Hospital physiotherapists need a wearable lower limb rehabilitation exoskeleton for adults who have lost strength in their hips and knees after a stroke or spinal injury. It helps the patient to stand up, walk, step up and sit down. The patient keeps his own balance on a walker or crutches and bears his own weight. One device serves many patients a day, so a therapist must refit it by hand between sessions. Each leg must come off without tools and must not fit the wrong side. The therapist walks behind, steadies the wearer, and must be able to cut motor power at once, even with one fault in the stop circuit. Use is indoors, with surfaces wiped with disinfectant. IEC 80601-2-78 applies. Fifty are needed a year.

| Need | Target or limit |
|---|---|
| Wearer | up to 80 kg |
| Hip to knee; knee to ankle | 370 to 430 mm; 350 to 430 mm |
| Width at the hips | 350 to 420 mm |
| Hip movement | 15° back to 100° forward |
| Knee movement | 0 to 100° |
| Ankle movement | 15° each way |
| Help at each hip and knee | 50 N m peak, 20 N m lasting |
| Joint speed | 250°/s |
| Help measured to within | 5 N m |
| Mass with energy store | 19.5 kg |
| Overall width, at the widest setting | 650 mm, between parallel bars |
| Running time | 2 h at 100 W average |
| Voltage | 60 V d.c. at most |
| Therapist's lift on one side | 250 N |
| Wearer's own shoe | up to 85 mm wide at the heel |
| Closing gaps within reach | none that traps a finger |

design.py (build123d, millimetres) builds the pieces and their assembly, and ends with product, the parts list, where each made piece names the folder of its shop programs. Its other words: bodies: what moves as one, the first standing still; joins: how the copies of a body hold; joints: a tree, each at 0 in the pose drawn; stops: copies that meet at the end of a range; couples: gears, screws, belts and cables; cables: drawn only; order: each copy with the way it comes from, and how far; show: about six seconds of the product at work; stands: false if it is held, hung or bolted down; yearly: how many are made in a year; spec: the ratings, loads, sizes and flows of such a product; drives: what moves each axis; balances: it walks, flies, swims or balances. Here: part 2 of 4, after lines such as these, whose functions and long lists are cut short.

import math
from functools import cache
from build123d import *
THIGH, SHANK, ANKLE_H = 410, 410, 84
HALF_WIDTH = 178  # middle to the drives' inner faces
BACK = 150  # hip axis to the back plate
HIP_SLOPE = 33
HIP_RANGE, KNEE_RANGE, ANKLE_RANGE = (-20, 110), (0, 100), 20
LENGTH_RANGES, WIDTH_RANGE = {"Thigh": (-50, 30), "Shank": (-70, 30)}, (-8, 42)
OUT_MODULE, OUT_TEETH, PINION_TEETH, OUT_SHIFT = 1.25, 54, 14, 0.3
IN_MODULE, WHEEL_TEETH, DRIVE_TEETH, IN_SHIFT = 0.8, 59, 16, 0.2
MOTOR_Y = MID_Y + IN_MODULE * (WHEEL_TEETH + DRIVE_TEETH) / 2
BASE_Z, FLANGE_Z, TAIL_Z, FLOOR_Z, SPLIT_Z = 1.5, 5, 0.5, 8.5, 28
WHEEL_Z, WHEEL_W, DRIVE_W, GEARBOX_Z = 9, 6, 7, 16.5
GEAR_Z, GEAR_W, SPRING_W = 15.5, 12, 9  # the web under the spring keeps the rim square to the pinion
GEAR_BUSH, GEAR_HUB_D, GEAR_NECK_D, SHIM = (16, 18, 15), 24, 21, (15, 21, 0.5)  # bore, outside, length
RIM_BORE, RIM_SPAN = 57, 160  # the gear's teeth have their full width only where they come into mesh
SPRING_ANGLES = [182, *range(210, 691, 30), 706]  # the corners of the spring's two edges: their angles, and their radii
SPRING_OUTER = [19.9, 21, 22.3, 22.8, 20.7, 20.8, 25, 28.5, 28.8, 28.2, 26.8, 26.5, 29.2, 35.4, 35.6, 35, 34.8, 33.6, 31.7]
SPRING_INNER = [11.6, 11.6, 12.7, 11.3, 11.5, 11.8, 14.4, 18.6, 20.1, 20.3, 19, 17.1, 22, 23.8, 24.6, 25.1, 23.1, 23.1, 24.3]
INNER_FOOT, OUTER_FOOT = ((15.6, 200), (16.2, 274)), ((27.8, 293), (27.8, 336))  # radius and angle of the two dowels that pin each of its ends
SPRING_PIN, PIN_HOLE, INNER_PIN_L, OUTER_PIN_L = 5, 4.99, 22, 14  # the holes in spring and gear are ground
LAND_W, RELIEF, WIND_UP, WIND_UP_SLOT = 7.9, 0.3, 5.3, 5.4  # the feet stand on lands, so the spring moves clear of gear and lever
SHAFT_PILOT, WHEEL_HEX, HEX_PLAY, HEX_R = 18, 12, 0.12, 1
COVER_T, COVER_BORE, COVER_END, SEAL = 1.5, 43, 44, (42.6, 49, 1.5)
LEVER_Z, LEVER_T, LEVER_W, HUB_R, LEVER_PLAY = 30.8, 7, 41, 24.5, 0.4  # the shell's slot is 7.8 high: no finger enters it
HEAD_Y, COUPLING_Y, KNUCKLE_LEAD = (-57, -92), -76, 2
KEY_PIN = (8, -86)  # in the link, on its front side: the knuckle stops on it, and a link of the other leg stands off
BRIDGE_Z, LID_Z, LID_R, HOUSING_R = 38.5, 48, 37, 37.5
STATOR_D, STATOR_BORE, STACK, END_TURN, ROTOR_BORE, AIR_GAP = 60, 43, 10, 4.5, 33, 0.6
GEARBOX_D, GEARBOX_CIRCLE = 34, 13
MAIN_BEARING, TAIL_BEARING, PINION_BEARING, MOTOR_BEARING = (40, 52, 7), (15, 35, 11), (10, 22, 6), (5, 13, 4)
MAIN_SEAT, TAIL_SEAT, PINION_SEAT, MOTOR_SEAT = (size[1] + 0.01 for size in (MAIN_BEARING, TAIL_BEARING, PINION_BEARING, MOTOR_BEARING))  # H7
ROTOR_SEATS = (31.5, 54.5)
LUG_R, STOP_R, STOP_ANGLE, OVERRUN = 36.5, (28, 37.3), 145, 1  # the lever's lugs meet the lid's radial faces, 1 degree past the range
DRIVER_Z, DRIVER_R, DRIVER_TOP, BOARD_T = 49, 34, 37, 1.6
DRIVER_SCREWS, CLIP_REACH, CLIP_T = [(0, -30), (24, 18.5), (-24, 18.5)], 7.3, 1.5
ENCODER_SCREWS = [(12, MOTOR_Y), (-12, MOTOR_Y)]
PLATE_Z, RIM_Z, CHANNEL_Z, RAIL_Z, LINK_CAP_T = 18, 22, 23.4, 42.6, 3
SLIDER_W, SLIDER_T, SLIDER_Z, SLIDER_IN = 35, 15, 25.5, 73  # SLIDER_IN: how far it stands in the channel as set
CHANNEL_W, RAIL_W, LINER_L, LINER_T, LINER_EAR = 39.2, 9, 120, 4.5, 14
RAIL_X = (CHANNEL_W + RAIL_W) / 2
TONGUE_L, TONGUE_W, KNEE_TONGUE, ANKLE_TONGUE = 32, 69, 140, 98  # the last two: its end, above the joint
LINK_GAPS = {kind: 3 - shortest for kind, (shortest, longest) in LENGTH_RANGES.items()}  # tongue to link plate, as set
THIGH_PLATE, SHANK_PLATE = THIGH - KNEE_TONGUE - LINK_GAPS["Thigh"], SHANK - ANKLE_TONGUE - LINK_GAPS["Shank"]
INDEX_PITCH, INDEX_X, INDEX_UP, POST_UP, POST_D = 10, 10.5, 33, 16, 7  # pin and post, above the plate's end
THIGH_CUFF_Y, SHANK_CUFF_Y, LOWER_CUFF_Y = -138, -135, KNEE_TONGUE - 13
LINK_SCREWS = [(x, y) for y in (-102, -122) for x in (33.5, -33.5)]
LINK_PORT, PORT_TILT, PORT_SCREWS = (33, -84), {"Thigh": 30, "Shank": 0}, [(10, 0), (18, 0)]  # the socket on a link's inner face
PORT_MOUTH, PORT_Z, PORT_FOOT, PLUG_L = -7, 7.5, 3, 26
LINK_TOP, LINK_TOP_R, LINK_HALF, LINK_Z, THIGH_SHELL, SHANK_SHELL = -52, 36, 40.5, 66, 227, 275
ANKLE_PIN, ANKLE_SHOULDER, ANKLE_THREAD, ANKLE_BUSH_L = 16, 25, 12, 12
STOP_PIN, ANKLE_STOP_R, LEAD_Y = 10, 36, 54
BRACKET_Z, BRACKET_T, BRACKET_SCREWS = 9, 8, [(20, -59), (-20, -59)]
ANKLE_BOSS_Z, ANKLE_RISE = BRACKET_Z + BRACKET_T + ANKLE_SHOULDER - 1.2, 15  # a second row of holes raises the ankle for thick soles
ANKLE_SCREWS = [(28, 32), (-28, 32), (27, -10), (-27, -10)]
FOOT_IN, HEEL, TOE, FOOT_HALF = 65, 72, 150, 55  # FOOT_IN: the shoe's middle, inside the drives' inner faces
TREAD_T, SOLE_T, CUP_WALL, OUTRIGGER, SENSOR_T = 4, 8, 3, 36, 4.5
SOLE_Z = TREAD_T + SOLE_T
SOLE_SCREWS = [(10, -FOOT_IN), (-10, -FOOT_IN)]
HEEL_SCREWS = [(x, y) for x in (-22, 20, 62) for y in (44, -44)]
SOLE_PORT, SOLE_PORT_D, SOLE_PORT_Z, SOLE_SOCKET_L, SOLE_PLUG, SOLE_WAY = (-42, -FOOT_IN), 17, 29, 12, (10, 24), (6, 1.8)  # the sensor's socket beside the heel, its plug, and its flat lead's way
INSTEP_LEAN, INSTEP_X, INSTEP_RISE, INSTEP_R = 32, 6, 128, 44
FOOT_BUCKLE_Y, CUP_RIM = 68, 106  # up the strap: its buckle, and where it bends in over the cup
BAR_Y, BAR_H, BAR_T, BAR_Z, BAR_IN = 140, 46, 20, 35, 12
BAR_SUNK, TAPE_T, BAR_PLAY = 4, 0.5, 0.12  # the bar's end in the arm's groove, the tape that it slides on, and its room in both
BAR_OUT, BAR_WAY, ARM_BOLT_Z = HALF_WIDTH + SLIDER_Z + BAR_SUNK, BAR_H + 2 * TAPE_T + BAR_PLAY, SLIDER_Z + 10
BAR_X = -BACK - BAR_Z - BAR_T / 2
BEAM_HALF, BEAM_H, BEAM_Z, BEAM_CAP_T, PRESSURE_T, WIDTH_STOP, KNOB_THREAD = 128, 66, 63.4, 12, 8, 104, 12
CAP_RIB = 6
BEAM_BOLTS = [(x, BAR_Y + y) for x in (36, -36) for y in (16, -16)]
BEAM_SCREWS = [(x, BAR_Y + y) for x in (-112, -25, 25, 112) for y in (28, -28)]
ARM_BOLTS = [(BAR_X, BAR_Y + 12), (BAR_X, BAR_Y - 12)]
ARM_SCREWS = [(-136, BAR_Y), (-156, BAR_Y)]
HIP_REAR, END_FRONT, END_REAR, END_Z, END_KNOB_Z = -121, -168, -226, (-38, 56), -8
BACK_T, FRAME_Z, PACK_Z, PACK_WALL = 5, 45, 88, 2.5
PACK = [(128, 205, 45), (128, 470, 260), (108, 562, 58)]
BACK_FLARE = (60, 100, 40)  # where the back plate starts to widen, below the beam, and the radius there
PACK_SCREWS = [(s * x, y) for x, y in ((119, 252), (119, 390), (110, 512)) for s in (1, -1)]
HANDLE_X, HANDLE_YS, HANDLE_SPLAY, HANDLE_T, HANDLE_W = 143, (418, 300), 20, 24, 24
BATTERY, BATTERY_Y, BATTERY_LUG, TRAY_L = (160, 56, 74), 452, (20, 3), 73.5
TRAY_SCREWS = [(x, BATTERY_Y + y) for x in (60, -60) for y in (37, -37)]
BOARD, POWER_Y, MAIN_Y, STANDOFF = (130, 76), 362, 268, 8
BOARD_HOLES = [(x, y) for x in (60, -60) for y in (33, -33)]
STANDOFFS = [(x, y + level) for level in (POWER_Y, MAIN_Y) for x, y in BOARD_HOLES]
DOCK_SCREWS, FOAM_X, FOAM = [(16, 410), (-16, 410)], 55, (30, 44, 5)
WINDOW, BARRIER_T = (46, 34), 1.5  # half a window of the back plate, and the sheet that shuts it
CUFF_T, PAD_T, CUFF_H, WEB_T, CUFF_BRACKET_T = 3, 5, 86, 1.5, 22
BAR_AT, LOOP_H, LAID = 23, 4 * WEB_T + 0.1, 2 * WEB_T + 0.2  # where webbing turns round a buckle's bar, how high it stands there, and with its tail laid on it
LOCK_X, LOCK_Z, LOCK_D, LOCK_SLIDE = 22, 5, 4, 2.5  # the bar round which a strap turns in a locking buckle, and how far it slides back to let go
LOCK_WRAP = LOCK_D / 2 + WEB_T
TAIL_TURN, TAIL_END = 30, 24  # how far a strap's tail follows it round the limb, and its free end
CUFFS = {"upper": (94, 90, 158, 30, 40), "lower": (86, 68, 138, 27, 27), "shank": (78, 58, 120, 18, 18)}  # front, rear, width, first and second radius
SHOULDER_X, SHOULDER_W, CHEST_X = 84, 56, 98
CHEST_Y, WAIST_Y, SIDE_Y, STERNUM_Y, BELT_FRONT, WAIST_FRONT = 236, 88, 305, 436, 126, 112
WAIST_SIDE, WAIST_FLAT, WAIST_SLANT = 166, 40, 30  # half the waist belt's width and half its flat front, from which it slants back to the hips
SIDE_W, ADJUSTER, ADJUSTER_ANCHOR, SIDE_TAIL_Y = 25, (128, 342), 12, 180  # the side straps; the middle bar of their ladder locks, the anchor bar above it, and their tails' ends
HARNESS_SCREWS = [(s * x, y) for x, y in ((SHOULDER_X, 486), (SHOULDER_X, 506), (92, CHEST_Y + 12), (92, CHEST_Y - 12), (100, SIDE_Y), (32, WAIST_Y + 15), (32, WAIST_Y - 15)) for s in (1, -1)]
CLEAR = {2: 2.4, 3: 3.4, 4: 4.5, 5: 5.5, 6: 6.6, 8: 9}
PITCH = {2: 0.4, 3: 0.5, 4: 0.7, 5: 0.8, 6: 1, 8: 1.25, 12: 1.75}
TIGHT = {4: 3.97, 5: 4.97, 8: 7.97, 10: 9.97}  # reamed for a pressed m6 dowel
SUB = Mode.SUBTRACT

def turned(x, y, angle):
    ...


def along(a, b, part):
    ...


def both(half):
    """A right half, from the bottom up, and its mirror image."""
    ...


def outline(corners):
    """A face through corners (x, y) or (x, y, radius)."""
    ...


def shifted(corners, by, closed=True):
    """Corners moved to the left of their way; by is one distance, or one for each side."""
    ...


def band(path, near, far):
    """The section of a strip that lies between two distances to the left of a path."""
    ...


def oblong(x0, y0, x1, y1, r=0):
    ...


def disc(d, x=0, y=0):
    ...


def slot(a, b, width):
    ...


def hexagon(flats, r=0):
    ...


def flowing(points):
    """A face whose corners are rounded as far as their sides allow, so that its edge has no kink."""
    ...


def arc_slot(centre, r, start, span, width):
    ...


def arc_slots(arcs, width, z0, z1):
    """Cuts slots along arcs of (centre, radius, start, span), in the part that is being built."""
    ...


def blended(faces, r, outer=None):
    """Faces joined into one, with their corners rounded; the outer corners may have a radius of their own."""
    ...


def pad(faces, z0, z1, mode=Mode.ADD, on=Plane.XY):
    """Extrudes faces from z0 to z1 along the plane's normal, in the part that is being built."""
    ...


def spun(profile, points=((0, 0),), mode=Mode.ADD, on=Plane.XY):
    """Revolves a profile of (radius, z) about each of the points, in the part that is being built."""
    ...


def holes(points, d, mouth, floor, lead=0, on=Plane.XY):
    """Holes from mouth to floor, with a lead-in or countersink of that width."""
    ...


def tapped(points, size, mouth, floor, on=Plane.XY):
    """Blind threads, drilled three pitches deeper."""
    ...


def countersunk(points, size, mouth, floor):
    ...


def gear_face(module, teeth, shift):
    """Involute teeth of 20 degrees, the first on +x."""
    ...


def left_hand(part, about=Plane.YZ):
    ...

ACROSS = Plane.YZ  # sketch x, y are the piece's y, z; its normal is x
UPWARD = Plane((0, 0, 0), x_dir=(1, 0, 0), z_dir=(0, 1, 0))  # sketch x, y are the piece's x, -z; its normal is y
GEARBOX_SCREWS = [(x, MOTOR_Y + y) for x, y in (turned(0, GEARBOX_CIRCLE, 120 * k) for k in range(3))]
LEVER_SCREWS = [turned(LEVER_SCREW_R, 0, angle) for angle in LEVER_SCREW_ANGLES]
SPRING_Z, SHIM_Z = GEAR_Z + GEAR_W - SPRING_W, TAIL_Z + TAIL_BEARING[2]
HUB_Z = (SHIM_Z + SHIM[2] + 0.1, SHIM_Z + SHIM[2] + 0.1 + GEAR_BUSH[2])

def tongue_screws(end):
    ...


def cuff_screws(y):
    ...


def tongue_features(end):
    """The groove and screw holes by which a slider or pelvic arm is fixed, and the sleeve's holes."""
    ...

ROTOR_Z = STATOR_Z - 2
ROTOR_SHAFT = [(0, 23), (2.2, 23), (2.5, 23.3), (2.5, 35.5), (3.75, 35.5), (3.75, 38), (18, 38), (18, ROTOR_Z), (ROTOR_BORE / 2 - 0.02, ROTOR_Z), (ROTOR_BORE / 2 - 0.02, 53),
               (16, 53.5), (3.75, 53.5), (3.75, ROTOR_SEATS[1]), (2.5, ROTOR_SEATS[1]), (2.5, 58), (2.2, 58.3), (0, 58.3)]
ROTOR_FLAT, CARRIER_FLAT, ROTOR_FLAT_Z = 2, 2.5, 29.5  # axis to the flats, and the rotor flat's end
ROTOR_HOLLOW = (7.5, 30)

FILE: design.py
def make_rotor_shaft():
    """Steel, with a hollow drum. The gearbox's sun is bonded onto its flat."""
    with BuildPart() as shaft:
        spun(ROTOR_SHAFT)
        pad(disc(ROTOR_HOLLOW[1]) - disc(ROTOR_HOLLOW[0]), ROTOR_Z, ROTOR_SEATS[1], SUB)
        pad(oblong(ROTOR_FLAT, -3, 4, 3), 0, ROTOR_FLAT_Z, SUB)
    return shaft.part


def flatted(d, flat):
    return disc(d) - oblong(flat, -d, d, d)


def pinion_bore():
    return flatted(6 + HEX_PLAY, CARRIER_FLAT + HEX_PLAY / 2)


def make_drive_pinion():
    with BuildPart() as pinion:
        pad(gear_face(IN_MODULE, DRIVE_TEETH, IN_SHIFT), WHEEL_Z, WHEEL_Z + DRIVE_W)
        pad(pinion_bore(), WHEEL_Z, WHEEL_Z + DRIVE_W, SUB)
    return pinion.part


WHEEL_HOLES, WHEEL_HOLE_D = [turned(14.5, 0, 60 * k) for k in range(6)], 10


def make_intermediate_wheel():
    with BuildPart() as wheel:
        pad(gear_face(IN_MODULE, WHEEL_TEETH, -IN_SHIFT), WHEEL_Z, WHEEL_Z + WHEEL_W)
        pad(hexagon(WHEEL_HEX, HEX_R), WHEEL_Z, WHEEL_Z + WHEEL_W, SUB)
        holes(WHEEL_HOLES, WHEEL_HOLE_D, WHEEL_Z, WHEEL_Z + WHEEL_W)
    return wheel.part


PINION_TIP = OUT_MODULE * (PINION_TEETH / 2 + 1 + OUT_SHIFT)
PINION_SHAFT = [(0, 2.7), (4.7, 2.7), (5, 3), (5, FLOOR_Z), (5.8, FLOOR_Z), (5.8, WHEEL_Z), (7, WHEEL_Z), (7, WHEEL_Z + WHEEL_W), (PINION_TIP, WHEEL_Z + WHEEL_W), (PINION_TIP, SPLIT_Z - 0.4),
                (6.5, SPLIT_Z - 0.4), (6.5, SPLIT_Z + 0.5), (5, SPLIT_Z + 0.5), (5, 34), (4.7, 34.3), (0, 34.3)]


def make_pinion_shaft():
    with BuildPart() as shaft:
        spun(PINION_SHAFT)
        pad(disc(30) - gear_face(OUT_MODULE, PINION_TEETH, OUT_SHIFT), WHEEL_Z + WHEEL_W, SPLIT_Z - 0.4, SUB)
        pad(disc(16) - hexagon(WHEEL_HEX - HEX_PLAY, HEX_R), WHEEL_Z, WHEEL_Z + WHEEL_W, SUB)
    return shaft.part


INNER_PINS, OUTER_PINS = ([turned(r, 0, angle) for r, angle in foot] for foot in (INNER_FOOT, OUTER_FOOT))
SPRING_TOP, WEB_Z = SPRING_Z + SPRING_W, SPRING_Z - RELIEF


def wind_up_slots():
    """The lever's dowels end in them."""
    free = lambda r: WIND_UP - math.degrees((WIND_UP_SLOT - SPRING_PIN) / 2 / r)
    return [arc_slot((0, 0), r, angle - free(r), 2 * free(r), WIND_UP_SLOT) for r, angle in INNER_FOOT]


def output_gear(teeth, bore, pin_hole):
    (land_r, first), (_, last) = OUTER_FOOT
    sector = outline([(0, 0), *(turned(0, 50, RIM_SPAN * part) for part in (-0.5, -0.25, 0, 0.25, 0.5))])
    with BuildPart() as gear:
        pad(teeth, GEAR_Z, WEB_Z)
        pad((teeth & sector) - disc(RIM_BORE), WEB_Z, SPRING_TOP)
        pad(disc(GEAR_HUB_D), HUB_Z[0], GEAR_Z)
        pad(disc(GEAR_NECK_D), WEB_Z, HUB_Z[1])
        pad(arc_slot((0, 0), land_r, first, last - first, LAND_W), SPRING_TOP - OUTER_PIN_L, SPRING_Z)
        pad(wind_up_slots(), GEAR_Z, WEB_Z, SUB)
        holes([(0, 0)], bore, *HUB_Z)
        holes(OUTER_PINS, pin_hole, SPRING_Z, SPRING_TOP - OUTER_PIN_L)
    return gear.part


def make_output_gear():
    """It turns on a bush on the output shaft as the spring winds up, so the shaft takes the teeth's side force."""
    return output_gear(gear_face(OUT_MODULE, OUT_TEETH, -OUT_SHIFT), GEAR_BUSH[1], PIN_HOLE)


def torsion_spring(pin_hole):
    outer, inner = ([turned(r, 0, angle) for r, angle in zip(radii, SPRING_ANGLES)] for radii in (SPRING_OUTER, SPRING_INNER))
    lead = (SPRING_PIN + 0.5 - pin_hole) / 2
    with BuildPart() as spring:
        pad(flowing(outer + inner[::-1]), SPRING_Z, SPRING_TOP)
        holes(INNER_PINS, pin_hole, SPRING_TOP, SPRING_Z, lead)
        holes(OUTER_PINS, pin_hole, SPRING_Z, SPRING_TOP, lead)
    return spring.part


def make_torsion_spring():
    """A spiral bar of 675 N m/rad, pinned to the lever at its inner end and to the gear at its outer.
    It is shot peened, as every stride bends it both ways. At 5.3 degrees the slots in the gear take any more."""
    return torsion_spring(PIN_HOLE)


PILOT_Z, SHAFT_TOP, SHAFT_BORE = (HUB_Z[1] + 0.2, LEVER_Z + LEVER_T), 44.8, (8, 38)
PILOT_R = SHAFT_PILOT / 2 - 0.015
TAIL_R, BUSH_R, MAIN_R = TAIL_BEARING[0] / 2 + 0.005, GEAR_BUSH[0] / 2 - 0.02, MAIN_BEARING[0] / 2 + 0.005  # the bearings' seats are k5
OUTPUT_SHAFT = [(0, TAIL_Z + 0.3), (TAIL_R - 0.5, TAIL_Z + 0.3), (TAIL_R, TAIL_Z + 0.8), (TAIL_R, SHIM_Z + SHIM[2]), (BUSH_R, SHIM_Z + SHIM[2]), (BUSH_R, PILOT_Z[0]), (PILOT_R, PILOT_Z[0]), (PILOT_R, PILOT_Z[1]),
                (MAIN_R + 1.5, PILOT_Z[1]), (MAIN_R + 1.5, BRIDGE_Z), (MAIN_R, BRIDGE_Z), (MAIN_R, SHAFT_TOP - 0.4), (MAIN_R - 0.4, SHAFT_TOP), (0, SHAFT_TOP)]
MAGNET_Z, MAGNET_D = SHAFT_TOP - 0.5, 6.1


def make_output_shaft():
    """It carries the lever, the gear and the encoder's magnet, and no torque."""
    with BuildPart() as shaft:
        spun(OUTPUT_SHAFT)
        holes([(0, 0)], SHAFT_BORE[0], TAIL_Z, SHAFT_BORE[1])
        holes([(0, 0)], MAGNET_D, LID_Z, MAGNET_Z)
        countersunk(LEVER_SCREWS, 4, SHAFT_TOP, PILOT_Z[1])
    return shaft.part


SWINGS = {"Hip": (HIP_RANGE[0] - HIP_SLOPE, HIP_RANGE[1] - HIP_SLOPE), "Knee": (-KNEE_RANGE[1], -KNEE_RANGE[0])}  # of the lever in its drive, from straight down and forward positive
KNUCKLE_HALF, KNUCKLE_Z = CHANNEL_W / 2 - 0.03, (CHANNEL_Z + 0.03, RAIL_Z - 0.03)


def clocking(joint, side):
    """How gear, spring and shaft stand to the lever: halfway through the swing, the pinion meets the middle of the gear's rim."""
    return sum(SWINGS[joint]) / (-2 if side == "right" else 2)


@cache
def output_lever(joint, side, bevel=KNUCKLE_LEAD):
    """Two pressed dowels take the spring's torque, and four screws draw it against the output shaft's flange. Its two lugs meet the lid's stops, so the lever sets a joint's range."""
    half, tip, (low, high) = KNUCKLE_HALF, HEAD_Y[1], KNUCKLE_Z
    rear, front = OVERRUN - STOP_ANGLE - SWINGS[joint][0], STOP_ANGLE - OVERRUN - SWINGS[joint][1]
    fan = outline([(0, 0), *(turned(0, -200, rear + (front - rear) * k / 4) for k in range(5))])
    arm = outline(both([(half - KNUCKLE_LEAD, tip), (half, tip + KNUCKLE_LEAD), (half, HEAD_Y[0], 30), (LEVER_W / 2, HEAD_Y[0] + 9, 30), (LEVER_W / 2, 0)]))
    face = blended([(disc(2 * LUG_R) + arm) & fan, disc(2 * HUB_R)], 3.5, 1.5)
    with BuildPart() as lever:
        pad(face, LEVER_Z, LEVER_Z + LEVER_T)
        pad(face & oblong(-half, tip - 9, half, HEAD_Y[0] - 2, 2), low, high)  # the knuckle that plugs into the link
        pad(disc(COVER_BORE - 1), SPRING_TOP + RELIEF, LEVER_Z)
        pad(slot((KEY_PIN[0], tip - 5), (KEY_PIN[0], KEY_PIN[1] - 0.5), 5), low, low + 7, SUB)
        holes([(COUPLING_Y, SLIDER_Z + SLIDER_T / 2)], 6, -half, half, on=ACROSS)
        if bevel:
            pad([outline([(tip, z), (tip + bevel, z), (tip, z + s * bevel)]) for z, s in ((low, 1), (high, -1))], -half, half, SUB, ACROSS)
        if side == "left":
            mirror(about=Plane.YZ, mode=Mode.REPLACE)
        clocked = Plane(Rot(0, 0, clocking(joint, side)))
        pad([disc(LAND_W, x, y) for x, y in INNER_PINS], SPRING_TOP, LEVER_Z, on=clocked)
        holes([(0, 0)], SHAFT_PILOT, LEVER_Z + LEVER_T, SPRING_TOP, 0.5)
        holes(LEVER_SCREWS, 4, LEVER_Z + LEVER_T, SPRING_TOP, on=clocked)
        holes(INNER_PINS, TIGHT[SPRING_PIN], SPRING_TOP, LEVER_Z + LEVER_T, on=clocked)
    return lever.part


def make_hip_lever_right():
    return output_lever("Hip", "right")


def make_hip_lever_left():
    return output_lever("Hip", "left")


def make_knee_lever_right():
    return output_lever("Knee", "right")


def make_knee_lever_left():
    return output_lever("Knee", "left")


DRIVER_EDGE = both([(DRIVER_R, -DRIVER_R, DRIVER_R), (DRIVER_R, DRIVER_TOP, 12)])


def make_driver_board():
    with BuildPart() as board:
        pad(outline(DRIVER_EDGE), 0, BOARD_T)
        holes(DRIVER_SCREWS, 3.2, 0, BOARD_T)
    return board.part


def make_thermal_pad():
    with BuildPart() as sheet:
        pad(oblong(-19, 13, 19, 36), LID_Z, LID_Z + 1.25)  # the board squeezes it by a fifth
    return sheet.part


def make_cable_clip():
    """Under a driver board's screw; it keeps a pull on the cable from the plug."""
    arch = outline([(CLIP_REACH - 4.2, 0), (CLIP_REACH + 4.2, 0), (CLIP_REACH + 4.2, 7.2, 4.2), (CLIP_REACH - 4.2, 7.2, 4.2)])
    with BuildPart() as clip:
        pad([oblong(-3.5, 0, CLIP_REACH, CLIP_T), arch], -3.5, 3.5, on=Plane.XZ)
        pad(slot((CLIP_REACH, -3), (CLIP_REACH, 3), 5.8), -4, 4, SUB, Plane.XZ)
        holes([(0, 0)], CLEAR[3], 0, CLIP_T)
    return clip.part


def make_motor_stator():
    with BuildPart() as stack:
        pad(disc(STATOR_D) - disc(STATOR_BORE), 0, STACK)
        with Locations((0, 0, STACK / 2)), PolarLocations(STATOR_BORE / 2, 18):
            Box(2.4, 1.2, STACK, mode=SUB)
    return stack.part


def make_motor_windings():
    inner, outer = STATOR_BORE / 2 + 1.3, STATOR_D / 2 - 1.8
    with BuildPart() as windings:
        for z, way in ((0, -1), (STACK, 1)):
            spun([(inner, z), (outer, z), (outer, z + way * (END_TURN - 1.3)), (outer - 1.3, z + way * END_TURN), (inner + 1.3, z + way * END_TURN), (inner, z + way * (END_TURN - 1.3))])
            with Locations((0, 0, z + way * END_TURN)), PolarLocations((inner + outer) / 2, 18):
                Box(8, 0.9, 1.5 * END_TURN, mode=SUB)
    return windings.part


def make_motor_rotor():
    with BuildPart() as rotor:
        pad(disc(STATOR_BORE - 2 * AIR_GAP) - disc(ROTOR_BORE), -2, STACK + 2)
        with Locations((0, 0, STACK / 2)), PolarLocations(STATOR_BORE / 2 - AIR_GAP, 20):
            Box(4.8, 0.5, STACK + 4, mode=SUB)
    return rotor.part


def make_gearbox_ring():
    pilot = MOTOR_SEAT / 2 - 0.02
    with BuildPart() as ring:
        spun([(3.1, GEARBOX_Z), (GEARBOX_D / 2, GEARBOX_Z), (GEARBOX_D / 2, SPLIT_Z), (pilot, SPLIT_Z), (pilot, ROTOR_SEATS[0] - 0.4), (pilot - 0.4, ROTOR_SEATS[0]), (5, ROTOR_SEATS[0]), (5, 27), (10.6, 27), (10.6, 18.5), (3.1, 18.5)])
        holes([(x, y - MOTOR_Y) for x, y in GEARBOX_SCREWS], 3, SPLIT_Z, SPLIT_Z - 6)
    return ring.part


def make_gearbox_carrier():
    journal = MOTOR_BEARING[0] / 2 - 0.005
    with BuildPart() as carrier:
        spun([(0, 4.7), (2.2, 4.7), (journal, 5), (journal, FLOOR_Z + 0.3), (0, FLOOR_Z + 0.3)])  # the shaft's end slides into a bearing in the housing
        pad(flatted(6, CARRIER_FLAT), FLOOR_Z + 0.3, WHEEL_Z + DRIVE_W)
        spun([(0, WHEEL_Z + DRIVE_W), (3.05, WHEEL_Z + DRIVE_W), (3.05, 18.55), (10.3, 18.55), (10.3, 22), (0, 22)])
        pad([disc(6, *turned(7.2, 0, 120 * k)) for k in range(3)], 22, 26.9)
    return carrier.part


def make_gearbox_sun():
    with BuildPart() as sun:
        pad(disc(8), 22.1, SPLIT_Z + 1.2)
        pad(flatted(5.04, ROTOR_FLAT + 0.02), 22.8, SPLIT_Z + 1.2, SUB)
    return sun.part


def make_motor_encoder():
    with BuildPart() as module:
        pad(oblong(-16, -10, 16, 10, 2), 1.5, 3.1)
        pad([disc(6, x, 0) for x, y in ENCODER_SCREWS], 0, 1.5)
        pad(oblong(-2.5, -2.2, 2.5, 2.2), 0.5, 1.5)
        pad(oblong(-5, -10, 5, -6), 3.1, 5.3)  # socket
        holes([(x, 0) for x, y in ENCODER_SCREWS], 3.2, 0, 3.1)
    return module.part


# ======================================================================== links, ankle and foot
def cap_screws(length):
    return [(s * RAIL_X, y) for y in (COUPLING_Y + 8, COUPLING_Y - 9, 44 - length, 8 - length) for s in (1, -1)]


def liner_y(length):
    return LINER_L / 2 - length


def port_screws(kind):
    return [(s * (x - LINK_PORT[0]), y + LINK_PORT[1]) for x, y in (turned(*p, -PORT_TILT[kind]) for p in PORT_SCREWS) for s in (1, -1)]


def link_plate(kind, length, cuff_y):
    """The dark inner wall of a link, with the channel that takes the lever's knuckle above and the slider below."""
    with BuildPart() as plate:
        pad(outline(both([(LINK_HALF - 0.5, -length, 6), (LINK_HALF - 0.5, LINK_TOP - 0.5, LINK_TOP_R - 0.5)])), PLATE_Z, RIM_Z)
        pad(outline(both([(RAIL_X + RAIL_W / 2, -length, 3), (RAIL_X + RAIL_W / 2, HEAD_Y[0] - 8.5, 5), (CHANNEL_W / 2 + 2, HEAD_Y[0] - 3, 2)])), RIM_Z, RAIL_Z)
        pad(oblong(-CHANNEL_W / 2, -length - 1, CHANNEL_W / 2, 0), CHANNEL_Z, RAIL_Z, SUB)
        pad(oblong(-15, INDEX_UP + 12 - length, 15, HEAD_Y[1] - 8, 8), PLATE_Z + 2.4, CHANNEL_Z, SUB)
        tapped(cap_screws(length), 4, RAIL_Z, RAIL_Z - 9)
        tapped(cuff_screws(cuff_y), 5, PLATE_Z, PLATE_Z + 11.5)
        tapped(port_screws(kind), 3, PLATE_Z, PLATE_Z + 6)  # one plate serves both legs: the socket goes behind, the key pin in front
        pad([slot((s * LINK_PORT[0], LINK_PORT[1]), (s * LINK_HALF, LINK_PORT[1]), 8) for s in (1, -1)], PLATE_Z, RIM_Z, SUB)  # open, so that the socket's lead slips out sideways
        holes([KEY_PIN, (-KEY_PIN[0], KEY_PIN[1])], TIGHT[4], CHANNEL_Z, PLATE_Z, 0.3)
        holes(LINK_SCREWS + [(0, POST_UP - length)], CLEAR[3], PLATE_Z, CHANNEL_Z)
        holes([(0, POST_UP - length)], POST_D, CHANNEL_Z, CHANNEL_Z - 2, 0.3)
        holes([(INDEX_X, INDEX_UP - length)], 8, PLATE_Z, CHANNEL_Z)
        holes([(COUPLING_Y, SLIDER_Z + SLIDER_T / 2)], CLEAR[6], -30, 30, on=ACROSS)
    return plate.part


def make_thigh_plate():
    return link_plate("Thigh", THIGH_PLATE, THIGH_CUFF_Y)


def make_shank_plate():
    return link_plate("Shank", SHANK_PLATE, SHANK_CUFF_Y)


def link_cap(length):
    with BuildPart() as cap:
        pad(outline(both([(RAIL_X + RAIL_W / 2 + 1, -length, 7), (RAIL_X + RAIL_W / 2 + 1, HEAD_Y[0] - 5, 9)])), 0, LINK_CAP_T)
        pad(oblong(-12, POST_UP + 14 - length, 12, HEAD_Y[1] - 8, 8), 0, LINK_CAP_T, SUB)
        pad(Pos(0, liner_y(length)) * oblong(-CHANNEL_W / 2 - 1.2, -LINER_EAR / 2, CHANNEL_W / 2 + 1.2, LINER_EAR / 2, 1), 0, LINK_CAP_T, SUB)  # it holds the liners by their ears
        holes(cap_screws(length), CLEAR[4], 0, LINK_CAP_T)
        holes([(0, POST_UP - length)], CLEAR[3], 0, LINK_CAP_T)
    return cap.part


def make_thigh_cap():
    return link_cap(THIGH_PLATE)


def make_shank_cap():
    return link_cap(SHANK_PLATE)


def make_slide_liner():
    half, ear = (RAIL_Z - CHANNEL_Z) / 2 - 0.02, LINER_EAR / 2 - 0.15
    with BuildPart() as liner:  # z runs from the rail's face toward the slider
        pad([oblong(-LINER_L / 2, -half, LINER_L / 2, half), oblong(-ear, -half - LINK_CAP_T, ear, -half)], 0, LINER_T)
        pad([slot((s * (ear + 1.6), -half - LINK_CAP_T), (s * (ear + 1.6), -half), 3.2) for s in (1, -1)], 0, LINER_T, SUB)  # room for the cutter
        pad(oblong(-LINER_L, -SLIDER_T / 2 - 0.08, LINER_L, SLIDER_T / 2 + 0.08), (CHANNEL_W - SLIDER_W) / 2 - 0.1, LINER_T, SUB)
    return liner.part


def slider(kind):
    (shortest, longest), gap = LENGTH_RANGES[kind], LINK_GAPS[kind]
    with BuildPart() as bar:  # y = 0 at the tongue's end
        pad(oblong(-SLIDER_W / 2, -TONGUE_L, SLIDER_W / 2, gap + SLIDER_IN, 5), 0, SLIDER_T)
        pad(slot((0, gap + POST_UP + shortest), (0, gap + POST_UP + longest), POST_D + 0.2), 0, SLIDER_T, SUB)
        holes([(INDEX_X, gap + INDEX_UP + y) for y in range(shortest, longest + 1, INDEX_PITCH)], 5.1, 0, SLIDER_T, 0.4)
        holes(tongue_screws(0), 5, 0, SLIDER_T)
        pad([oblong(-13.5, 6, -6, gap + SLIDER_IN - 8, 3.5), oblong(6, 6, 13.5, 29, 3.5)], 2.5, SLIDER_T, SUB)
    return bar.part


def make_thigh_slider():
    return slider("Thigh")


def make_shank_slider():
    return slider("Shank")


STOP_SLEEVE = [(1.7, CHANNEL_Z - 2), (POST_D / 2 - 0.32, CHANNEL_Z - 2), (POST_D / 2 - 0.02, CHANNEL_Z - 1.7), (POST_D / 2 - 0.02, RAIL_Z), (1.7, RAIL_Z)]


def make_stop_sleeve():
    with BuildPart() as sleeve:
        spun(STOP_SLEEVE)
    return sleeve.part


def make_index_body():
    with BuildPart() as body:
        pad(disc(8), -6, 0)
        pad(hexagon(10), 0, 4)
        holes([(0, 0)], 5.06, -6, 4)
    return body.part


def make_index_pin():
    with BuildPart() as pin:
        spun([(0, -12), (2.1, -12), (2.5, -11.6), (2.5, 4.2), (6.5, 4.2), (6.5, 8, 2), (10.5, 10, 1.5), (10.5, 13.5, 1.5), (0, 13.5)])
    return pin.part


def make_link_socket():
    with BuildPart() as socket:  # x from its mouth inward, z off the plate
        pad(oblong(PORT_MOUTH, -4.5, PORT_SCREWS[1][0] + 4, 4.5, 2), 0, PORT_FOOT)
        pad([disc(2 * PORT_Z, 0, PORT_Z), oblong(-PORT_Z, 0, PORT_Z, PORT_Z)], PORT_MOUTH, 6, on=ACROSS)
        holes([(0, PORT_Z)], 12, PORT_MOUTH, PORT_MOUTH + 8, on=ACROSS)
        holes(PORT_SCREWS, CLEAR[3], 0, PORT_FOOT)
    return socket.part


def round_plug(d, length):
    """An M12 plug, from its socket's mouth: thread, fluted ring and boot."""
    with BuildPart() as plug:
        spun([(0, -7), (6, -7), (6, 0), (d / 2, 0), (d / 2, 10), (d / 2 - 1, 10), (d / 2 - 1, length - 9), (4.5, length), (0, length)])
        holes([turned(d / 2 + 0.3, 0, 30 * k) for k in range(12)], 1.6, 1, 9)
    return plug.part


def make_wing_knob():
    with BuildPart() as knob:
        spun([(0, -22), (2.5, -22), (3, -21.5), (3, 0), (6, 0), (6, 22), (8, 25), (8, 30), (0, 30)])
        pad(outline(both([(7, 24), (22, 29, 6), (22, 43, 7)])), -4, 4, on=Plane.XZ)
    return knob.part


def make_ankle_block():
    with BuildPart() as block:
        pad(outline(both([(TONGUE_W / 2, -33.5, 33), (TONGUE_W / 2, ANKLE_TONGUE, 4)])), PLATE_Z, SPLIT_Z)
        pad(disc(ANKLE_PIN + 14), SPLIT_Z, ANKLE_BOSS_Z)
        holes([(0, 0)], ANKLE_PIN + 2, ANKLE_BOSS_Z, PLATE_Z, 0.4)
        arc_slots([((0, 0), ANKLE_STOP_R, 90 - ANKLE_RANGE, 2 * ANKLE_RANGE)], STOP_PIN + 0.3, PLATE_Z, SPLIT_Z)  # the ankle's stops
        arc_slots([((0, 0), 24, 232, 76), ((0, 0), 24, 145, 25), ((0, 0), 24, 10, 25)], 11, PLATE_Z + 3, SPLIT_Z)
        pad(oblong(-28, LEAD_Y - 8, 28, LEAD_Y + 8, 6), PLATE_Z + 4, SPLIT_Z, SUB)
        pad(slot((-8, LEAD_Y), (8, LEAD_Y), 11), PLATE_Z, SPLIT_Z, SUB)  # way of the sole's lead
        tongue_features(ANKLE_TONGUE)
        holes(ANKLE_SCREWS, CLEAR[3], PLATE_Z, SPLIT_Z)
        holes(ANKLE_SCREWS, 6.5, PLATE_Z, PLATE_Z + 5)
    return block.part


def make_foot_bracket():
    with BuildPart() as bracket:
        pad(outline(both([(30, SOLE_Z - ANKLE_H, 2), (30, -46, 12), (20, -14, 30), (14, ANKLE_STOP_R + 11, 12)])), BRACKET_Z, BRACKET_Z + BRACKET_T)
        holes([(0, 0)], ANKLE_THREAD, BRACKET_Z, BRACKET_Z + BRACKET_T)
        holes([(0, ANKLE_STOP_R)], TIGHT[STOP_PIN], BRACKET_Z + BRACKET_T, BRACKET_Z, 0.3)
        countersunk(BRACKET_SCREWS, 5, BRACKET_Z + BRACKET_T, BRACKET_Z)
    return bracket.part


def make_foot_block():
    row = BRACKET_SCREWS[0][1]
    with BuildPart() as block:
        pad(outline(both([(30, SOLE_Z - ANKLE_H, 3), (30, row + 8, 12), (26, row + ANKLE_RISE + 6, 4)])), -BRACKET_Z, BRACKET_Z)
        pad(oblong(-13.5, row + 5, 13.5, 0, 7), -BRACKET_Z, BRACKET_Z, SUB)
        holes([(x, y + rise) for x, y in BRACKET_SCREWS for rise in (0, ANKLE_RISE)], 5, -BRACKET_Z, BRACKET_Z)
        tapped([(x, 0) for x, y in SOLE_SCREWS], 5, SOLE_Z - ANKLE_H, SOLE_Z - ANKLE_H + 13.5, on=UPWARD)
    return block.part


SOLE = [(-HEEL, -FOOT_HALF, 37), (-34, -FOOT_HALF), (-34, -FOOT_IN - OUTRIGGER, 12), (34, -FOOT_IN - OUTRIGGER, 12), (34, -FOOT_HALF, 6), (TOE, -FOOT_HALF + 6, 34), (TOE, FOOT_HALF - 6, 34), (40, FOOT_HALF, 200), (-HEEL, FOOT_HALF, 37)]


@cache
def sole_face():
    return blended([outline(SOLE), port_foot()], 2)


def port_foot():
    x, y = SOLE_PORT
    return outline([(x - SOLE_PORT_D / 2, y - SOLE_PORT_D / 2, SOLE_PORT_D / 2), (x + SOLE_PORT_D / 2 + 2, y - SOLE_PORT_D / 2), (x + SOLE_PORT_D / 2 + 2, -48), (x - SOLE_PORT_D / 2, -48)])


def make_foot_plate():
    with BuildPart() as plate:
        pad(sole_face(), -SOLE_T / 2, SOLE_T / 2)
        holes(SOLE_SCREWS, CLEAR[5], -SOLE_T / 2, SOLE_T / 2)
        holes(HEEL_SCREWS, 3, -SOLE_T / 2, SOLE_T / 2)
    return plate.part


def make_foot_tread():
    with BuildPart() as tread:
        pad(sole_face(), -TREAD_T / 2, TREAD_T / 2)
        holes(SOLE_SCREWS, 11, -TREAD_T / 2, TREAD_T / 2)
        holes(HEEL_SCREWS, 5, -TREAD_T / 2, TREAD_T / 2)
    return tread.part


def make_foot_bumper():
    with BuildPart() as bumper:
        pad(outline(both([(34, 0, 2), (34, OUTRIGGER - BRACKET_Z - BRACKET_T - 0.3, 12)])), 0, 8)
    return bumper.part


INSTEP = Pos(INSTEP_X, 0, SOLE_Z) * Rot(0, INSTEP_LEAN, 0) * Rot(0, 0, 90) * Rot(90, 0, 0)  # x across the foot, y up the strap, z its width
FOOT_BUCKLE = INSTEP * Pos(-FOOT_HALF, FOOT_BUCKLE_Y) * Rot(0, -90, 0) * Rot(0, 0, 90)
FOOT_RIVETS = Plane((FOOT_HALF, FOOT_BUCKLE_Y, 0), x_dir=(0, -1, 0), z_dir=(1, 0, 0))  # on the cup's inner wall, as the strap sees it

def make_heel_cup_right():
    rim = [(95, FOOT_HALF), (-HEEL, FOOT_HALF, 37), (-HEEL, -FOOT_HALF, 37), (95, -FOOT_HALF)]
    with BuildPart() as cup:
        pad(band(rim, 0, CUP_WALL), SOLE_Z, 114)
        pad(band(rim, 1, 17), SOLE_Z, SOLE_Z + 3)
        pad(outline([(-90, 0), (74, 0), (74, 26, 14), (94, 70, 12), (48, 107, 14), (10, 66, 30), (-40, 88, 30), (-90, 88)]), -70, 70, Mode.INTERSECT, Plane.XZ)
        pad(outline([(-58, 22, 5), (-14, 22, 4), (-42, 54, 7), (-58, 54, 5)]), -70, 70, SUB, Plane.XZ)
        pad(port_foot() - outline(shifted(rim, 1)), SOLE_Z, SOLE_PORT_Z)  # the sensor's socket goes in from below
        holes([SOLE_PORT], SOLE_PORT_D - 4, SOLE_Z, SOLE_PORT_Z - CUP_WALL)
        holes([SOLE_PORT], 8.4, SOLE_Z, SOLE_PORT_Z)
        pad(slot(SOLE_PORT, (SOLE_PORT[0], 0), SOLE_WAY[0]), SOLE_Z, SOLE_Z + SOLE_WAY[1], SUB)  # its lead runs under the flange, where no shoe reaches it
        countersunk(HEEL_SCREWS, 3, SOLE_Z + 3, SOLE_Z)
        holes(BUCKLE_SCREWS, CLEAR[3], 1, -CUP_WALL - 1, on=Plane(FOOT_BUCKLE))
        holes(STRAP_RIVETS, 4.1, 1, -CUP_WALL - 1, on=Plane(INSTEP * FOOT_RIVETS.location))
    return cup.part


def make_heel_cup_left():
    return left_hand(make_heel_cup_right(), Plane.XZ)


def make_sole_sensor():
    """One cell under the heel and one under the ball of the foot. It stands above the cup's flange, so the shoe bears on it alone."""
    with BuildPart() as sensor:
        pad(outline([(-52, -35, 22), (TOE - 8, -37, 28), (TOE - 8, 37, 28), (-52, 35, 22)]), 0, SENSOR_T)
    return sensor.part


def make_sole_socket():
    with BuildPart() as socket:  # z = 0 under the wall that it stands in
        spun([(0, -9), (4, -9), (4, -3), (5.5, -3), (5.5, 0), (4, 0), (4, SOLE_SOCKET_L), (0, SOLE_SOCKET_L)])
    return socket.part


def make_sole_plug():
    """An M8 plug, from its socket's end: fluted nut and boot."""
    r, length = SOLE_PLUG[0] / 2, SOLE_PLUG[1]
    with BuildPart() as plug:
        spun([(0, 0), (4, 0), (4, -5), (r, -5), (r, 5), (r - 0.5, 5), (r - 0.5, length - 8), (3, length), (0, length)])
        holes([turned(r + 0.2, 0, 30 * k) for k in range(12)], 1, -4, 4)
    return plug.part


# ======================================================================== pelvis and back plate
def make_pelvic_arm_right():
    low, high, on = BAR_Y - BAR_H / 2, BAR_Y + BAR_H / 2, lambda x, y: turned(x, y, HIP_SLOPE)
    start = KNEE_TONGUE - TONGUE_L
    with BuildPart() as arm:
        pad(outline([(*on(-SLIDER_W / 2, start), 5), (*on(SLIDER_W / 2, start), 5), (*on(SLIDER_W / 2, (high - SLIDER_W / 2 * math.sin(math.radians(HIP_SLOPE))) / math.cos(math.radians(HIP_SLOPE))), 20),
                     (BAR_X - 17, high, 4), (BAR_X - 17, low, 4), (*on(-SLIDER_W / 2, (low + SLIDER_W / 2 * math.sin(math.radians(HIP_SLOPE))) / math.cos(math.radians(HIP_SLOPE))), 6.5)]), SLIDER_Z, SLIDER_Z + SLIDER_T)
        holes([on(x, y) for x, y in tongue_screws(KNEE_TONGUE)], 5, SLIDER_Z, SLIDER_Z + SLIDER_T)
        pad(oblong(BAR_X - (BAR_T + BAR_PLAY) / 2, low - 1, BAR_X + (BAR_T + BAR_PLAY) / 2, high + 1), SLIDER_Z, SLIDER_Z + BAR_SUNK, SUB)  # the groove takes the hip's torque into the slide bar
        holes(ARM_BOLTS, CLEAR[8], SLIDER_Z, SLIDER_Z + SLIDER_T)
        holes(ARM_BOLTS, 14, SLIDER_Z + SLIDER_T, ARM_BOLT_Z)
        holes(ARM_SCREWS, CLEAR[3], SLIDER_Z, SLIDER_Z + SLIDER_T)
        holes(ARM_SCREWS, 6.5, SLIDER_Z, SLIDER_Z + SLIDER_T - 5)
    return arm.part


def make_pelvic_arm_left():
    return left_hand(make_pelvic_arm_right())


def make_slide_bar():
    with BuildPart() as bar:  # x from the robot's middle
        pad(oblong(BAR_IN, -BAR_H / 2, BAR_OUT, BAR_H / 2), -BAR_T / 2, BAR_T / 2)
        pad(slot((WIDTH_STOP - WIDTH_RANGE[1], 0), (WIDTH_STOP - WIDTH_RANGE[0], 0), 8.3), -BAR_T / 2, BAR_T / 2, SUB)
        pad([slot((136, 0), (150, 0), 28), disc(28, 35, 0)], -BAR_T / 2, BAR_T / 2, SUB)
        tapped([(y - BAR_Y, 0) for x, y in ARM_BOLTS], 8, BAR_OUT, BAR_OUT - 17, on=ACROSS)
        holes([(HALF_WIDTH + END_KNOB_Z, 0)], 6, -BAR_H / 2, BAR_H / 2, on=UPWARD)
    return bar.part


WIDTH_PINS = [(WIDTH_STOP, BAR_Y), (-WIDTH_STOP, BAR_Y)]


def make_pelvic_beam():
    with BuildPart() as beam:
        pad(oblong(-BEAM_HALF, BAR_Y - BEAM_H / 2, BEAM_HALF, BAR_Y + BEAM_H / 2, 4), BACK_T, BEAM_Z)
        pad(oblong(-BEAM_HALF - 1, BAR_Y - BAR_WAY / 2, BEAM_HALF + 1, BAR_Y + BAR_WAY / 2), BAR_Z, BEAM_Z, SUB)
        pad([oblong(s * 48, 0, s * 140, 200) for s in (1, -1)], BACK_T, BAR_Z - 9, SUB)
        pad([oblong(s * 56, BAR_Y - 17, s * 92, BAR_Y + 17, 9) for s in (1, -1)], BACK_T, BAR_Z, SUB)
        pad(oblong(-26, BAR_Y - 27, 26, BAR_Y + 27, 9), BACK_T, BAR_Z - 6, SUB)
        pad([oblong(x * 42, BAR_Y + y * (BAR_WAY / 2 + 5), x * 104, BAR_Y + y * 60, 11) for x in (1, -1) for y in (1, -1)], BACK_T, BEAM_Z, SUB)
        tapped(BEAM_BOLTS, 5, BACK_T, BACK_T + 13)
        tapped(BEAM_SCREWS, 5, BEAM_Z, BEAM_Z - 11)
        holes(WIDTH_PINS, TIGHT[8], BAR_Z, BAR_Z - 9, 0.4)
    return beam.part


def make_slide_tape():
    """It lines the channel's two walls, on which the hanging legs twist the bars; the clamp grips on the bare floor."""
    return flat_piece(2 * BEAM_HALF, BAR_T - 1, TAPE_T, 0)


def make_beam_cap():
    """A rib at each end stands close behind the slide bar, so the hip's reaction cannot rock the bar under the pressure plate."""
    with BuildPart() as cap:
        pad(oblong(-BEAM_HALF, BAR_Y - BEAM_H / 2 - 2, BEAM_HALF, BAR_Y + BEAM_H / 2 + 2, 6), 0, BEAM_CAP_T)
        holes(BEAM_SCREWS, CLEAR[5], 0, BEAM_CAP_T)
        holes([(0, BAR_Y)], KNOB_THREAD, 0, BEAM_CAP_T)
        pad([oblong(s * 32, BAR_Y - 22, s * (BEAM_HALF - CAP_RIB), BAR_Y + 22, 9) for s in (1, -1)], 0, BEAM_CAP_T - 2.5, SUB)
        pad([oblong(s * (BEAM_HALF - CAP_RIB), BAR_Y - BAR_H / 2, s * BEAM_HALF, BAR_Y + BAR_H / 2, 1) for s in (1, -1)], BAR_Z + BAR_T + BAR_PLAY - BEAM_Z, 0)
    return cap.part


def make_pressure_plate():
    with BuildPart() as plate:
        pad(oblong(-118, BAR_Y - BAR_H / 2 + 1, 118, BAR_Y + BAR_H / 2 - 1, 5), 0, PRESSURE_T)
        holes(WIDTH_PINS, 8.5, 0, PRESSURE_T)
    return plate.part


KNOB_D, KNOB_H, KNOB_HUB, KNOB_HUB_H, KNOB_INSERT, KNOB_STUD = 63, 42, 20, 21, (13, 23), 30  # DIN 6336


def make_width_knob():
    with BuildPart() as knob:
        with BuildSketch(Plane.XY.offset(KNOB_HUB_H)) as star:
            Circle(KNOB_D / 2)
            with PolarLocations(KNOB_D * 0.56, 7):
                Circle(KNOB_D * 0.15, mode=SUB)
            fillet(star.vertices(), KNOB_D * 0.06)
        extrude(amount=KNOB_H - KNOB_HUB_H)
        with Locations((0, 0, KNOB_H - KNOB_D * 0.9)):
            Sphere(KNOB_D * 0.9, mode=Mode.INTERSECT)
        fillet(knob.faces().sort_by(Axis.Z)[-1].edges(), KNOB_D * 0.03)
        pad(disc(KNOB_HUB), 0, KNOB_HUB_H)
        pad(disc(KNOB_INSERT[0]), 0, KNOB_INSERT[1], SUB)
    return knob.part


def make_width_knob_stud():
    with BuildPart() as stud:
        pad(disc(KNOB_INSERT[0]), 0, KNOB_INSERT[1])
        pad(disc(KNOB_THREAD), -KNOB_STUD, 0)
        chamfer(stud.edges().sort_by(Axis.Z)[0], 0.6 * PITCH[KNOB_THREAD])
    return stud.part


def make_back_plate():
    """It takes both hips' reaction from the beam to the harness, so it widens past the beam's bolts without a notch."""
    wings = [(128, 205, 30), *[p for y in HANDLE_YS[::-1] for p in ((128, y - 24, 6), (HANDLE_X + 14, y - 14, 10), (HANDLE_X + 14, y + 14, 10), (128, y + 24, 6))], *PACK[1:]]
    wings[-2] = (128, 470, 200)
    with BuildPart() as plate:
        pad(outline(both([(BACK_FLARE[0], WAIST_Y - 40, 12), BACK_FLARE, *wings])), 0, BACK_T)
        holes([(s * HANDLE_X, y) for y in HANDLE_YS for s in (1, -1)], CLEAR[6], 0, BACK_T)
        countersunk(BEAM_BOLTS, 5, 0, BACK_T)
        countersunk(PACK_SCREWS, 4, 0, BACK_T)
        pad([oblong(-WINDOW[0], y - WINDOW[1], WINDOW[0], y + WINDOW[1], 10) for y in (MAIN_Y, POWER_Y)], 0, BACK_T, SUB)  # shut by the barrier
        pad(oblong(-20, WAIST_Y - 28, 20, WAIST_Y + 14, 10), 0, BACK_T, SUB)  # behind the sacral pad
        pad(oblong(-70, BATTERY_Y - 22, 70, BATTERY_Y + 22, 10), 0, BACK_T, SUB)  # shut by the battery tray's floor
        holes(TRAY_SCREWS + HARNESS_SCREWS, 4, 0, BACK_T)
        holes(STANDOFFS + DOCK_SCREWS, 3, 0, BACK_T)
    return plate.part


def make_barrier():
    """It keeps fingers and sweat from the boards' undersides."""
    with BuildPart() as sheet:
        pad(oblong(-WINDOW[0] - 8, MAIN_Y - WINDOW[1] - 8, WINDOW[0] + 8, POWER_Y + WINDOW[1] + 7, 5), 0, BARRIER_T)
    return sheet.part


def backpack_board():
    # all boards get a conformal coat
    with BuildPart() as board:
        pad(oblong(-BOARD[0] / 2, -BOARD[1] / 2, BOARD[0] / 2, BOARD[1] / 2, 3), 0, BOARD_T)
        holes(BOARD_HOLES, 3.2, 0, BOARD_T)
    return board.part


def make_power_board():
    return backpack_board()


def make_main_board():
    return backpack_board()


def make_battery():
    with BuildPart() as pack:
        pad(oblong(-BATTERY[0] / 2, -BATTERY[1] / 2, BATTERY[0] / 2, BATTERY[1] / 2, 5), 0, BATTERY[2])
        chamfer(pack.edges().group_by(Axis.Z)[0], 1.5)
        pad(oblong(-10, -BATTERY[1] / 2 - 3, 10, -BATTERY[1] / 2), 16, 26)  # slotted contacts, which slide onto the dock's blades
        pad(oblong(-32, -10, 32, 10, 2), BATTERY[2], BATTERY[2] + 1.5)  # pull strap
    return pack.part


def make_battery_dock():
    with BuildPart() as dock:
        pad(slot(*DOCK_SCREWS, 9), 0, 3)
        pad(oblong(-11, DOCK_SCREWS[0][1] - 2, 11, BATTERY_Y - BATTERY[1] / 2 - 3, 1), 0, 29)
        holes(DOCK_SCREWS, CLEAR[3], 0, 3)
    return dock.part


def make_battery_foam():
    return flat_piece(*FOAM, 3)


def panel_socket(size, bore):
    with BuildPart() as socket:
        spun([(0, -14), (size / 2, -14), (size / 2, 0), (size / 2 + 2, 0), (size / 2 + 2, 2, 0.6), (0, 2)])
        holes([(0, 0)], bore, 2, -6)
    return socket.part


def make_thumb_screw():
    with BuildPart() as thumb:  # its waist stays in the door
        spun([(0, -8), (1.6, -8), (2, -7.6), (2, -3.2), (1.4, -3.2), (1.4, 0), (6, 0), (6, 5, 0.8), (0, 5)])
        holes([turned(6.2, 0, 20 * k) for k in range(18)], 1, 0, 5)
    return thumb.part


def make_stop_button_body():
    with BuildPart() as body:
        spun([(0, -9.5), (8, -9.5), (8, 0), (10, 0), (10, 5, 1.2), (6.7, 5), (6.7, 0), (0, 0)])
    return body.part


def make_stop_button_head():
    with BuildPart() as head:
        spun([(0, 4.2), (6.6, 4.2), (6.6, 13), (15, 13, 1.5), (15, 27, 7), (0, 27)])
    return head.part


def make_stop_button_contacts():
    with BuildPart() as contacts:
        pad(oblong(-10, -10, 10, 10, 2), -15.5, -9.5)
        pad(oblong(-8.7, -8.9, 8.7, 8.9), -28, -15.5)
        with Locations((0, 0, -31)), GridLocations(8.8, 13.3, 2, 2):
            Box(2.8, 0.5, 6)
    return contacts.part


def make_stop_button_nut():
    with BuildPart() as ring:
        pad(disc(20) - disc(16), -6, -2)
        holes([turned(10, 0, 30 * k) for k in range(12)], 2, -6, -2)
    return ring.part


def nut(d, flats, z0, z1):
    with BuildPart() as part:
        pad(Rot(0, 0, 30) * hexagon(flats), z0, z1)
        holes([(0, 0)], d, z0, z1)
    return part.part


def make_power_switch():
    with BuildPart() as switch:
        spun([(0, -18), (5, -18), (5, -12), (6, -12), (6, 0), (7, 0), (7, 1.5), (4.5, 1.5), (4.5, 1.8), (0, 1.8)])
        with Locations((0, 0, -20.5)), GridLocations(5, 0, 2, 1):
            Box(0.5, 2.2, 5)
    return switch.part


# ======================================================================== cuffs and harness
BUCKLE_SCREWS, STRAP_RIVETS = [(-6, 11), (-6, -11)], [(-7, 10), (-7, -10)]
CUFF_FLAT = 32  # half the flat that is screwed to the bracket


def cuff_path(size):
    """The shell's outer face from the rear wing's end to the front wing's: x forward, y toward the other leg."""
    front, rear, width, first, second = CUFFS[size]
    knee = CUFF_FLAT + first * math.tan(math.radians(22.5))
    wing = lambda s, reach, end: [(s * knee, 0, first), (s * reach, reach - knee, second), (s * reach, reach - knee + second * math.tan(math.radians(22.5)) + end)]
    return wing(-1, rear, 16)[::-1] + wing(1, front, 28 if size == "shank" else 8)


def cuff_shell_path(size):
    """The upper shell ends at its buckle and only its soft pad goes on, so that nothing hard meets the waist belt when the wearer sits."""
    path = cuff_path(size)
    return [*path[:4], along(path[3], path[4], 0.88)] if size == "upper" else path


def cuff_buckle_place(size):
    """On the front wing's slanted flat: x along the strap, z outward."""
    (x0, y0, r0), (x1, y1, r1) = cuff_path(size)[3:5]
    middle = (math.dist((x0, y0), (x1, y1)) + (r0 - r1) * math.tan(math.radians(22.5))) / 2
    return Pos(x0, y0) * Rot(0, 0, 45) * Pos(middle - 5, 0) * Rot(90, 0, 0)


def rivet_plane(size):
    """On the rear wing's outer face, at its end."""
    return Plane((*cuff_path(size)[0][:2], 0), x_dir=(0, 1, 0), z_dir=(-1, 0, 0))


def doubled(path, side, tail, r=6):
    """Webbing whose first end goes round a buckle's bar and is laid back on it, past the first corner; side is -1 if it lies to the right of its path."""
    start, corner = path[0][:2], path[1][:2]
    over, bend, end = shifted([start, corner, along(corner, path[2], tail / math.dist(corner, path[2][:2]))], [side * LOOP_H, side * LAID, side * LAID], False)
    return [end, (*bend[:2], r), (*over[:2], LOOP_H / 2), (*start, LOOP_H / 2), *path[1:]]


def tail_path(path, side):
    """The outer face of a strap's tail, which lies on it past the first corner and part way round the second."""
    first, second, third = (Vector(*p[:2]) for p in path[1:4])
    ahead, r = (second - first).normalized(), path[2][2]
    whole, part = (r * math.tan(math.radians(angle / 2)) for angle in (ahead.get_angle(third - second), TAIL_TURN))
    corner = second - ahead * (whole - part)
    end = corner + ahead.rotate(Axis.Z, -side * TAIL_TURN) * (part + TAIL_END)
    return shifted([*path[:2], (corner.X, corner.Y, r), (end.X, end.Y)], side * LAID, False)


def tail_place(path, side):
    """The middle of a tail's free end: x along it, z outward."""
    corner, end = (Vector(*p[:2]) for p in tail_path(path, side)[-2:])
    ahead = (end - corner).normalized()
    return Location(Plane(end - ahead * TAIL_END / 2, x_dir=ahead, z_dir=ahead.rotate(Axis.Z, 90 * side)))


def locked(path, side, tail):
    """Webbing that comes in under a buckle's lip, goes round its bar and out under the lip again, so that the load pinches its tail."""
    start, ahead = Vector(*path[0][:2]), (Vector(*path[1][:2]) - Vector(*path[0][:2])).normalized()
    loop = [(2 * LOCK_WRAP, LAID, WEB_T), (2 * LOCK_WRAP, LOCK_Z + LOCK_WRAP, LOCK_WRAP), (0, LOCK_Z + LOCK_WRAP, LOCK_WRAP), (0, 0, LOCK_WRAP)]
    return [*tail[:0:-1], *((*tuple(start + ahead * x + ahead.rotate(Axis.Z, 90 * side) * z)[:2], r) for x, z, r in loop), *path[1:]]


def looped(length, tail):
    """Straight webbing, with its tail turned back round a buckle's bar at x = 0."""
    return [(tail, LOOP_H), (0, LOOP_H, LOOP_H / 2), (0, 0, LOOP_H / 2), (length, 0)]


def instep_path():
    """From the buckle's bar over the pad to the cup's inner wall."""
    across, up = CUP_WALL + INSTEP_R, CUP_RIM - INSTEP_RISE + INSTEP_R
    slope = math.asin(INSTEP_R / math.hypot(across, up)) - math.atan2(up, across)
    top = FOOT_HALF - (INSTEP_RISE - CUP_RIM) / math.tan(slope)
    return [(-FOOT_HALF, FOOT_BUCKLE_Y + LOCK_X - LOCK_WRAP), (-FOOT_HALF, CUP_RIM, 6), (-top, INSTEP_RISE, INSTEP_R), (top, INSTEP_RISE, INSTEP_R), (FOOT_HALF, CUP_RIM, 6), (FOOT_HALF, FOOT_BUCKLE_Y - 8)]


def strap_path(size):
    """From the buckle's bar round the inner side of the limb to the rear wing."""
    front, rear, width = CUFFS[size][:3]
    shell = cuff_path(size)
    r = min(width - shell[-1][1] - 4, (front + rear) // 2 - 6) // 5 * 5
    return [tuple((cuff_buckle_place(size) * Pos(LOCK_X - LOCK_WRAP, 0)).position)[:2], (*shell[-2][:2], 10), (front, width, r), (-rear, width, r), (-rear, shell[0][1] - 15)]


FOOT_PATH = [(FOOT_HALF - CUP_WALL, 44), (FOOT_HALF - CUP_WALL, INSTEP_RISE, INSTEP_R), (CUP_WALL - FOOT_HALF, INSTEP_RISE, INSTEP_R), (CUP_WALL - FOOT_HALF, 44)]
CHEST_PATH = [(BAR_AT, BACK + BELT_FRONT), (82, BACK + BELT_FRONT, 70), (165, BACK + BELT_FRONT - 83, 70), (165, WEB_T, 60), (78, WEB_T)]  # trunk's belts: x to the side, y forward of the back plate
RIB_PATH = [(116, BACK + BELT_FRONT - 34), CHEST_PATH[2], (165, 68)]
SLANT = math.tan(math.radians(WAIST_SLANT))
WAIST_PATH = [(6, 0), (WAIST_SIDE, 0, 85), (WAIST_SIDE, BACK + WAIST_FRONT - (WAIST_SIDE - WAIST_FLAT) * SLANT, 130), (66, BACK + WAIST_FRONT - (66 - WAIST_FLAT) * SLANT)]
LADDER_WING = Pos(WAIST_FLAT, 0) * Rot(0, WAIST_SLANT, 0) * Pos(-WAIST_FLAT, 0)  # where the toothed strap follows the belt's slant
FOLD_R = 1.5 * WEB_T  # the middle of webbing that is folded over
FOLD_SHIFT = math.pi * FOLD_R / math.sqrt(2)  # how far a fold at 45 degrees carries it along and across
SIDE_PATH = [(88, 0), (176, 0, 64), (176, BACK + CHEST_X - 2 * WEB_T, 25), (ADJUSTER[0] - SIDE_W, BACK + CHEST_X - 2 * WEB_T)]
RISER_PATH = locked([(BACK + CHEST_X, ADJUSTER[1] + LOCK_WRAP), (BACK + CHEST_X, SIDE_Y - SIDE_W)], 1, [(BACK + CHEST_X + LAID, y) for y in (ADJUSTER[1], SIDE_TAIL_Y)])  # x forward of the back plate, y up
SHOULDER_PATH = [(0, 474), (0, 548, 22), (165, 556, 120), (BACK + CHEST_X, 486, 60), (BACK + CHEST_X, 456)]
ANCHOR_PATH = [(26, LAID), (15, LAID, 6), (7, LOOP_H, 6), (0, LOOP_H, LOOP_H / 2), (0, 0, LOOP_H / 2), (26, 0)]  # a loop that is sewn shut round a bar
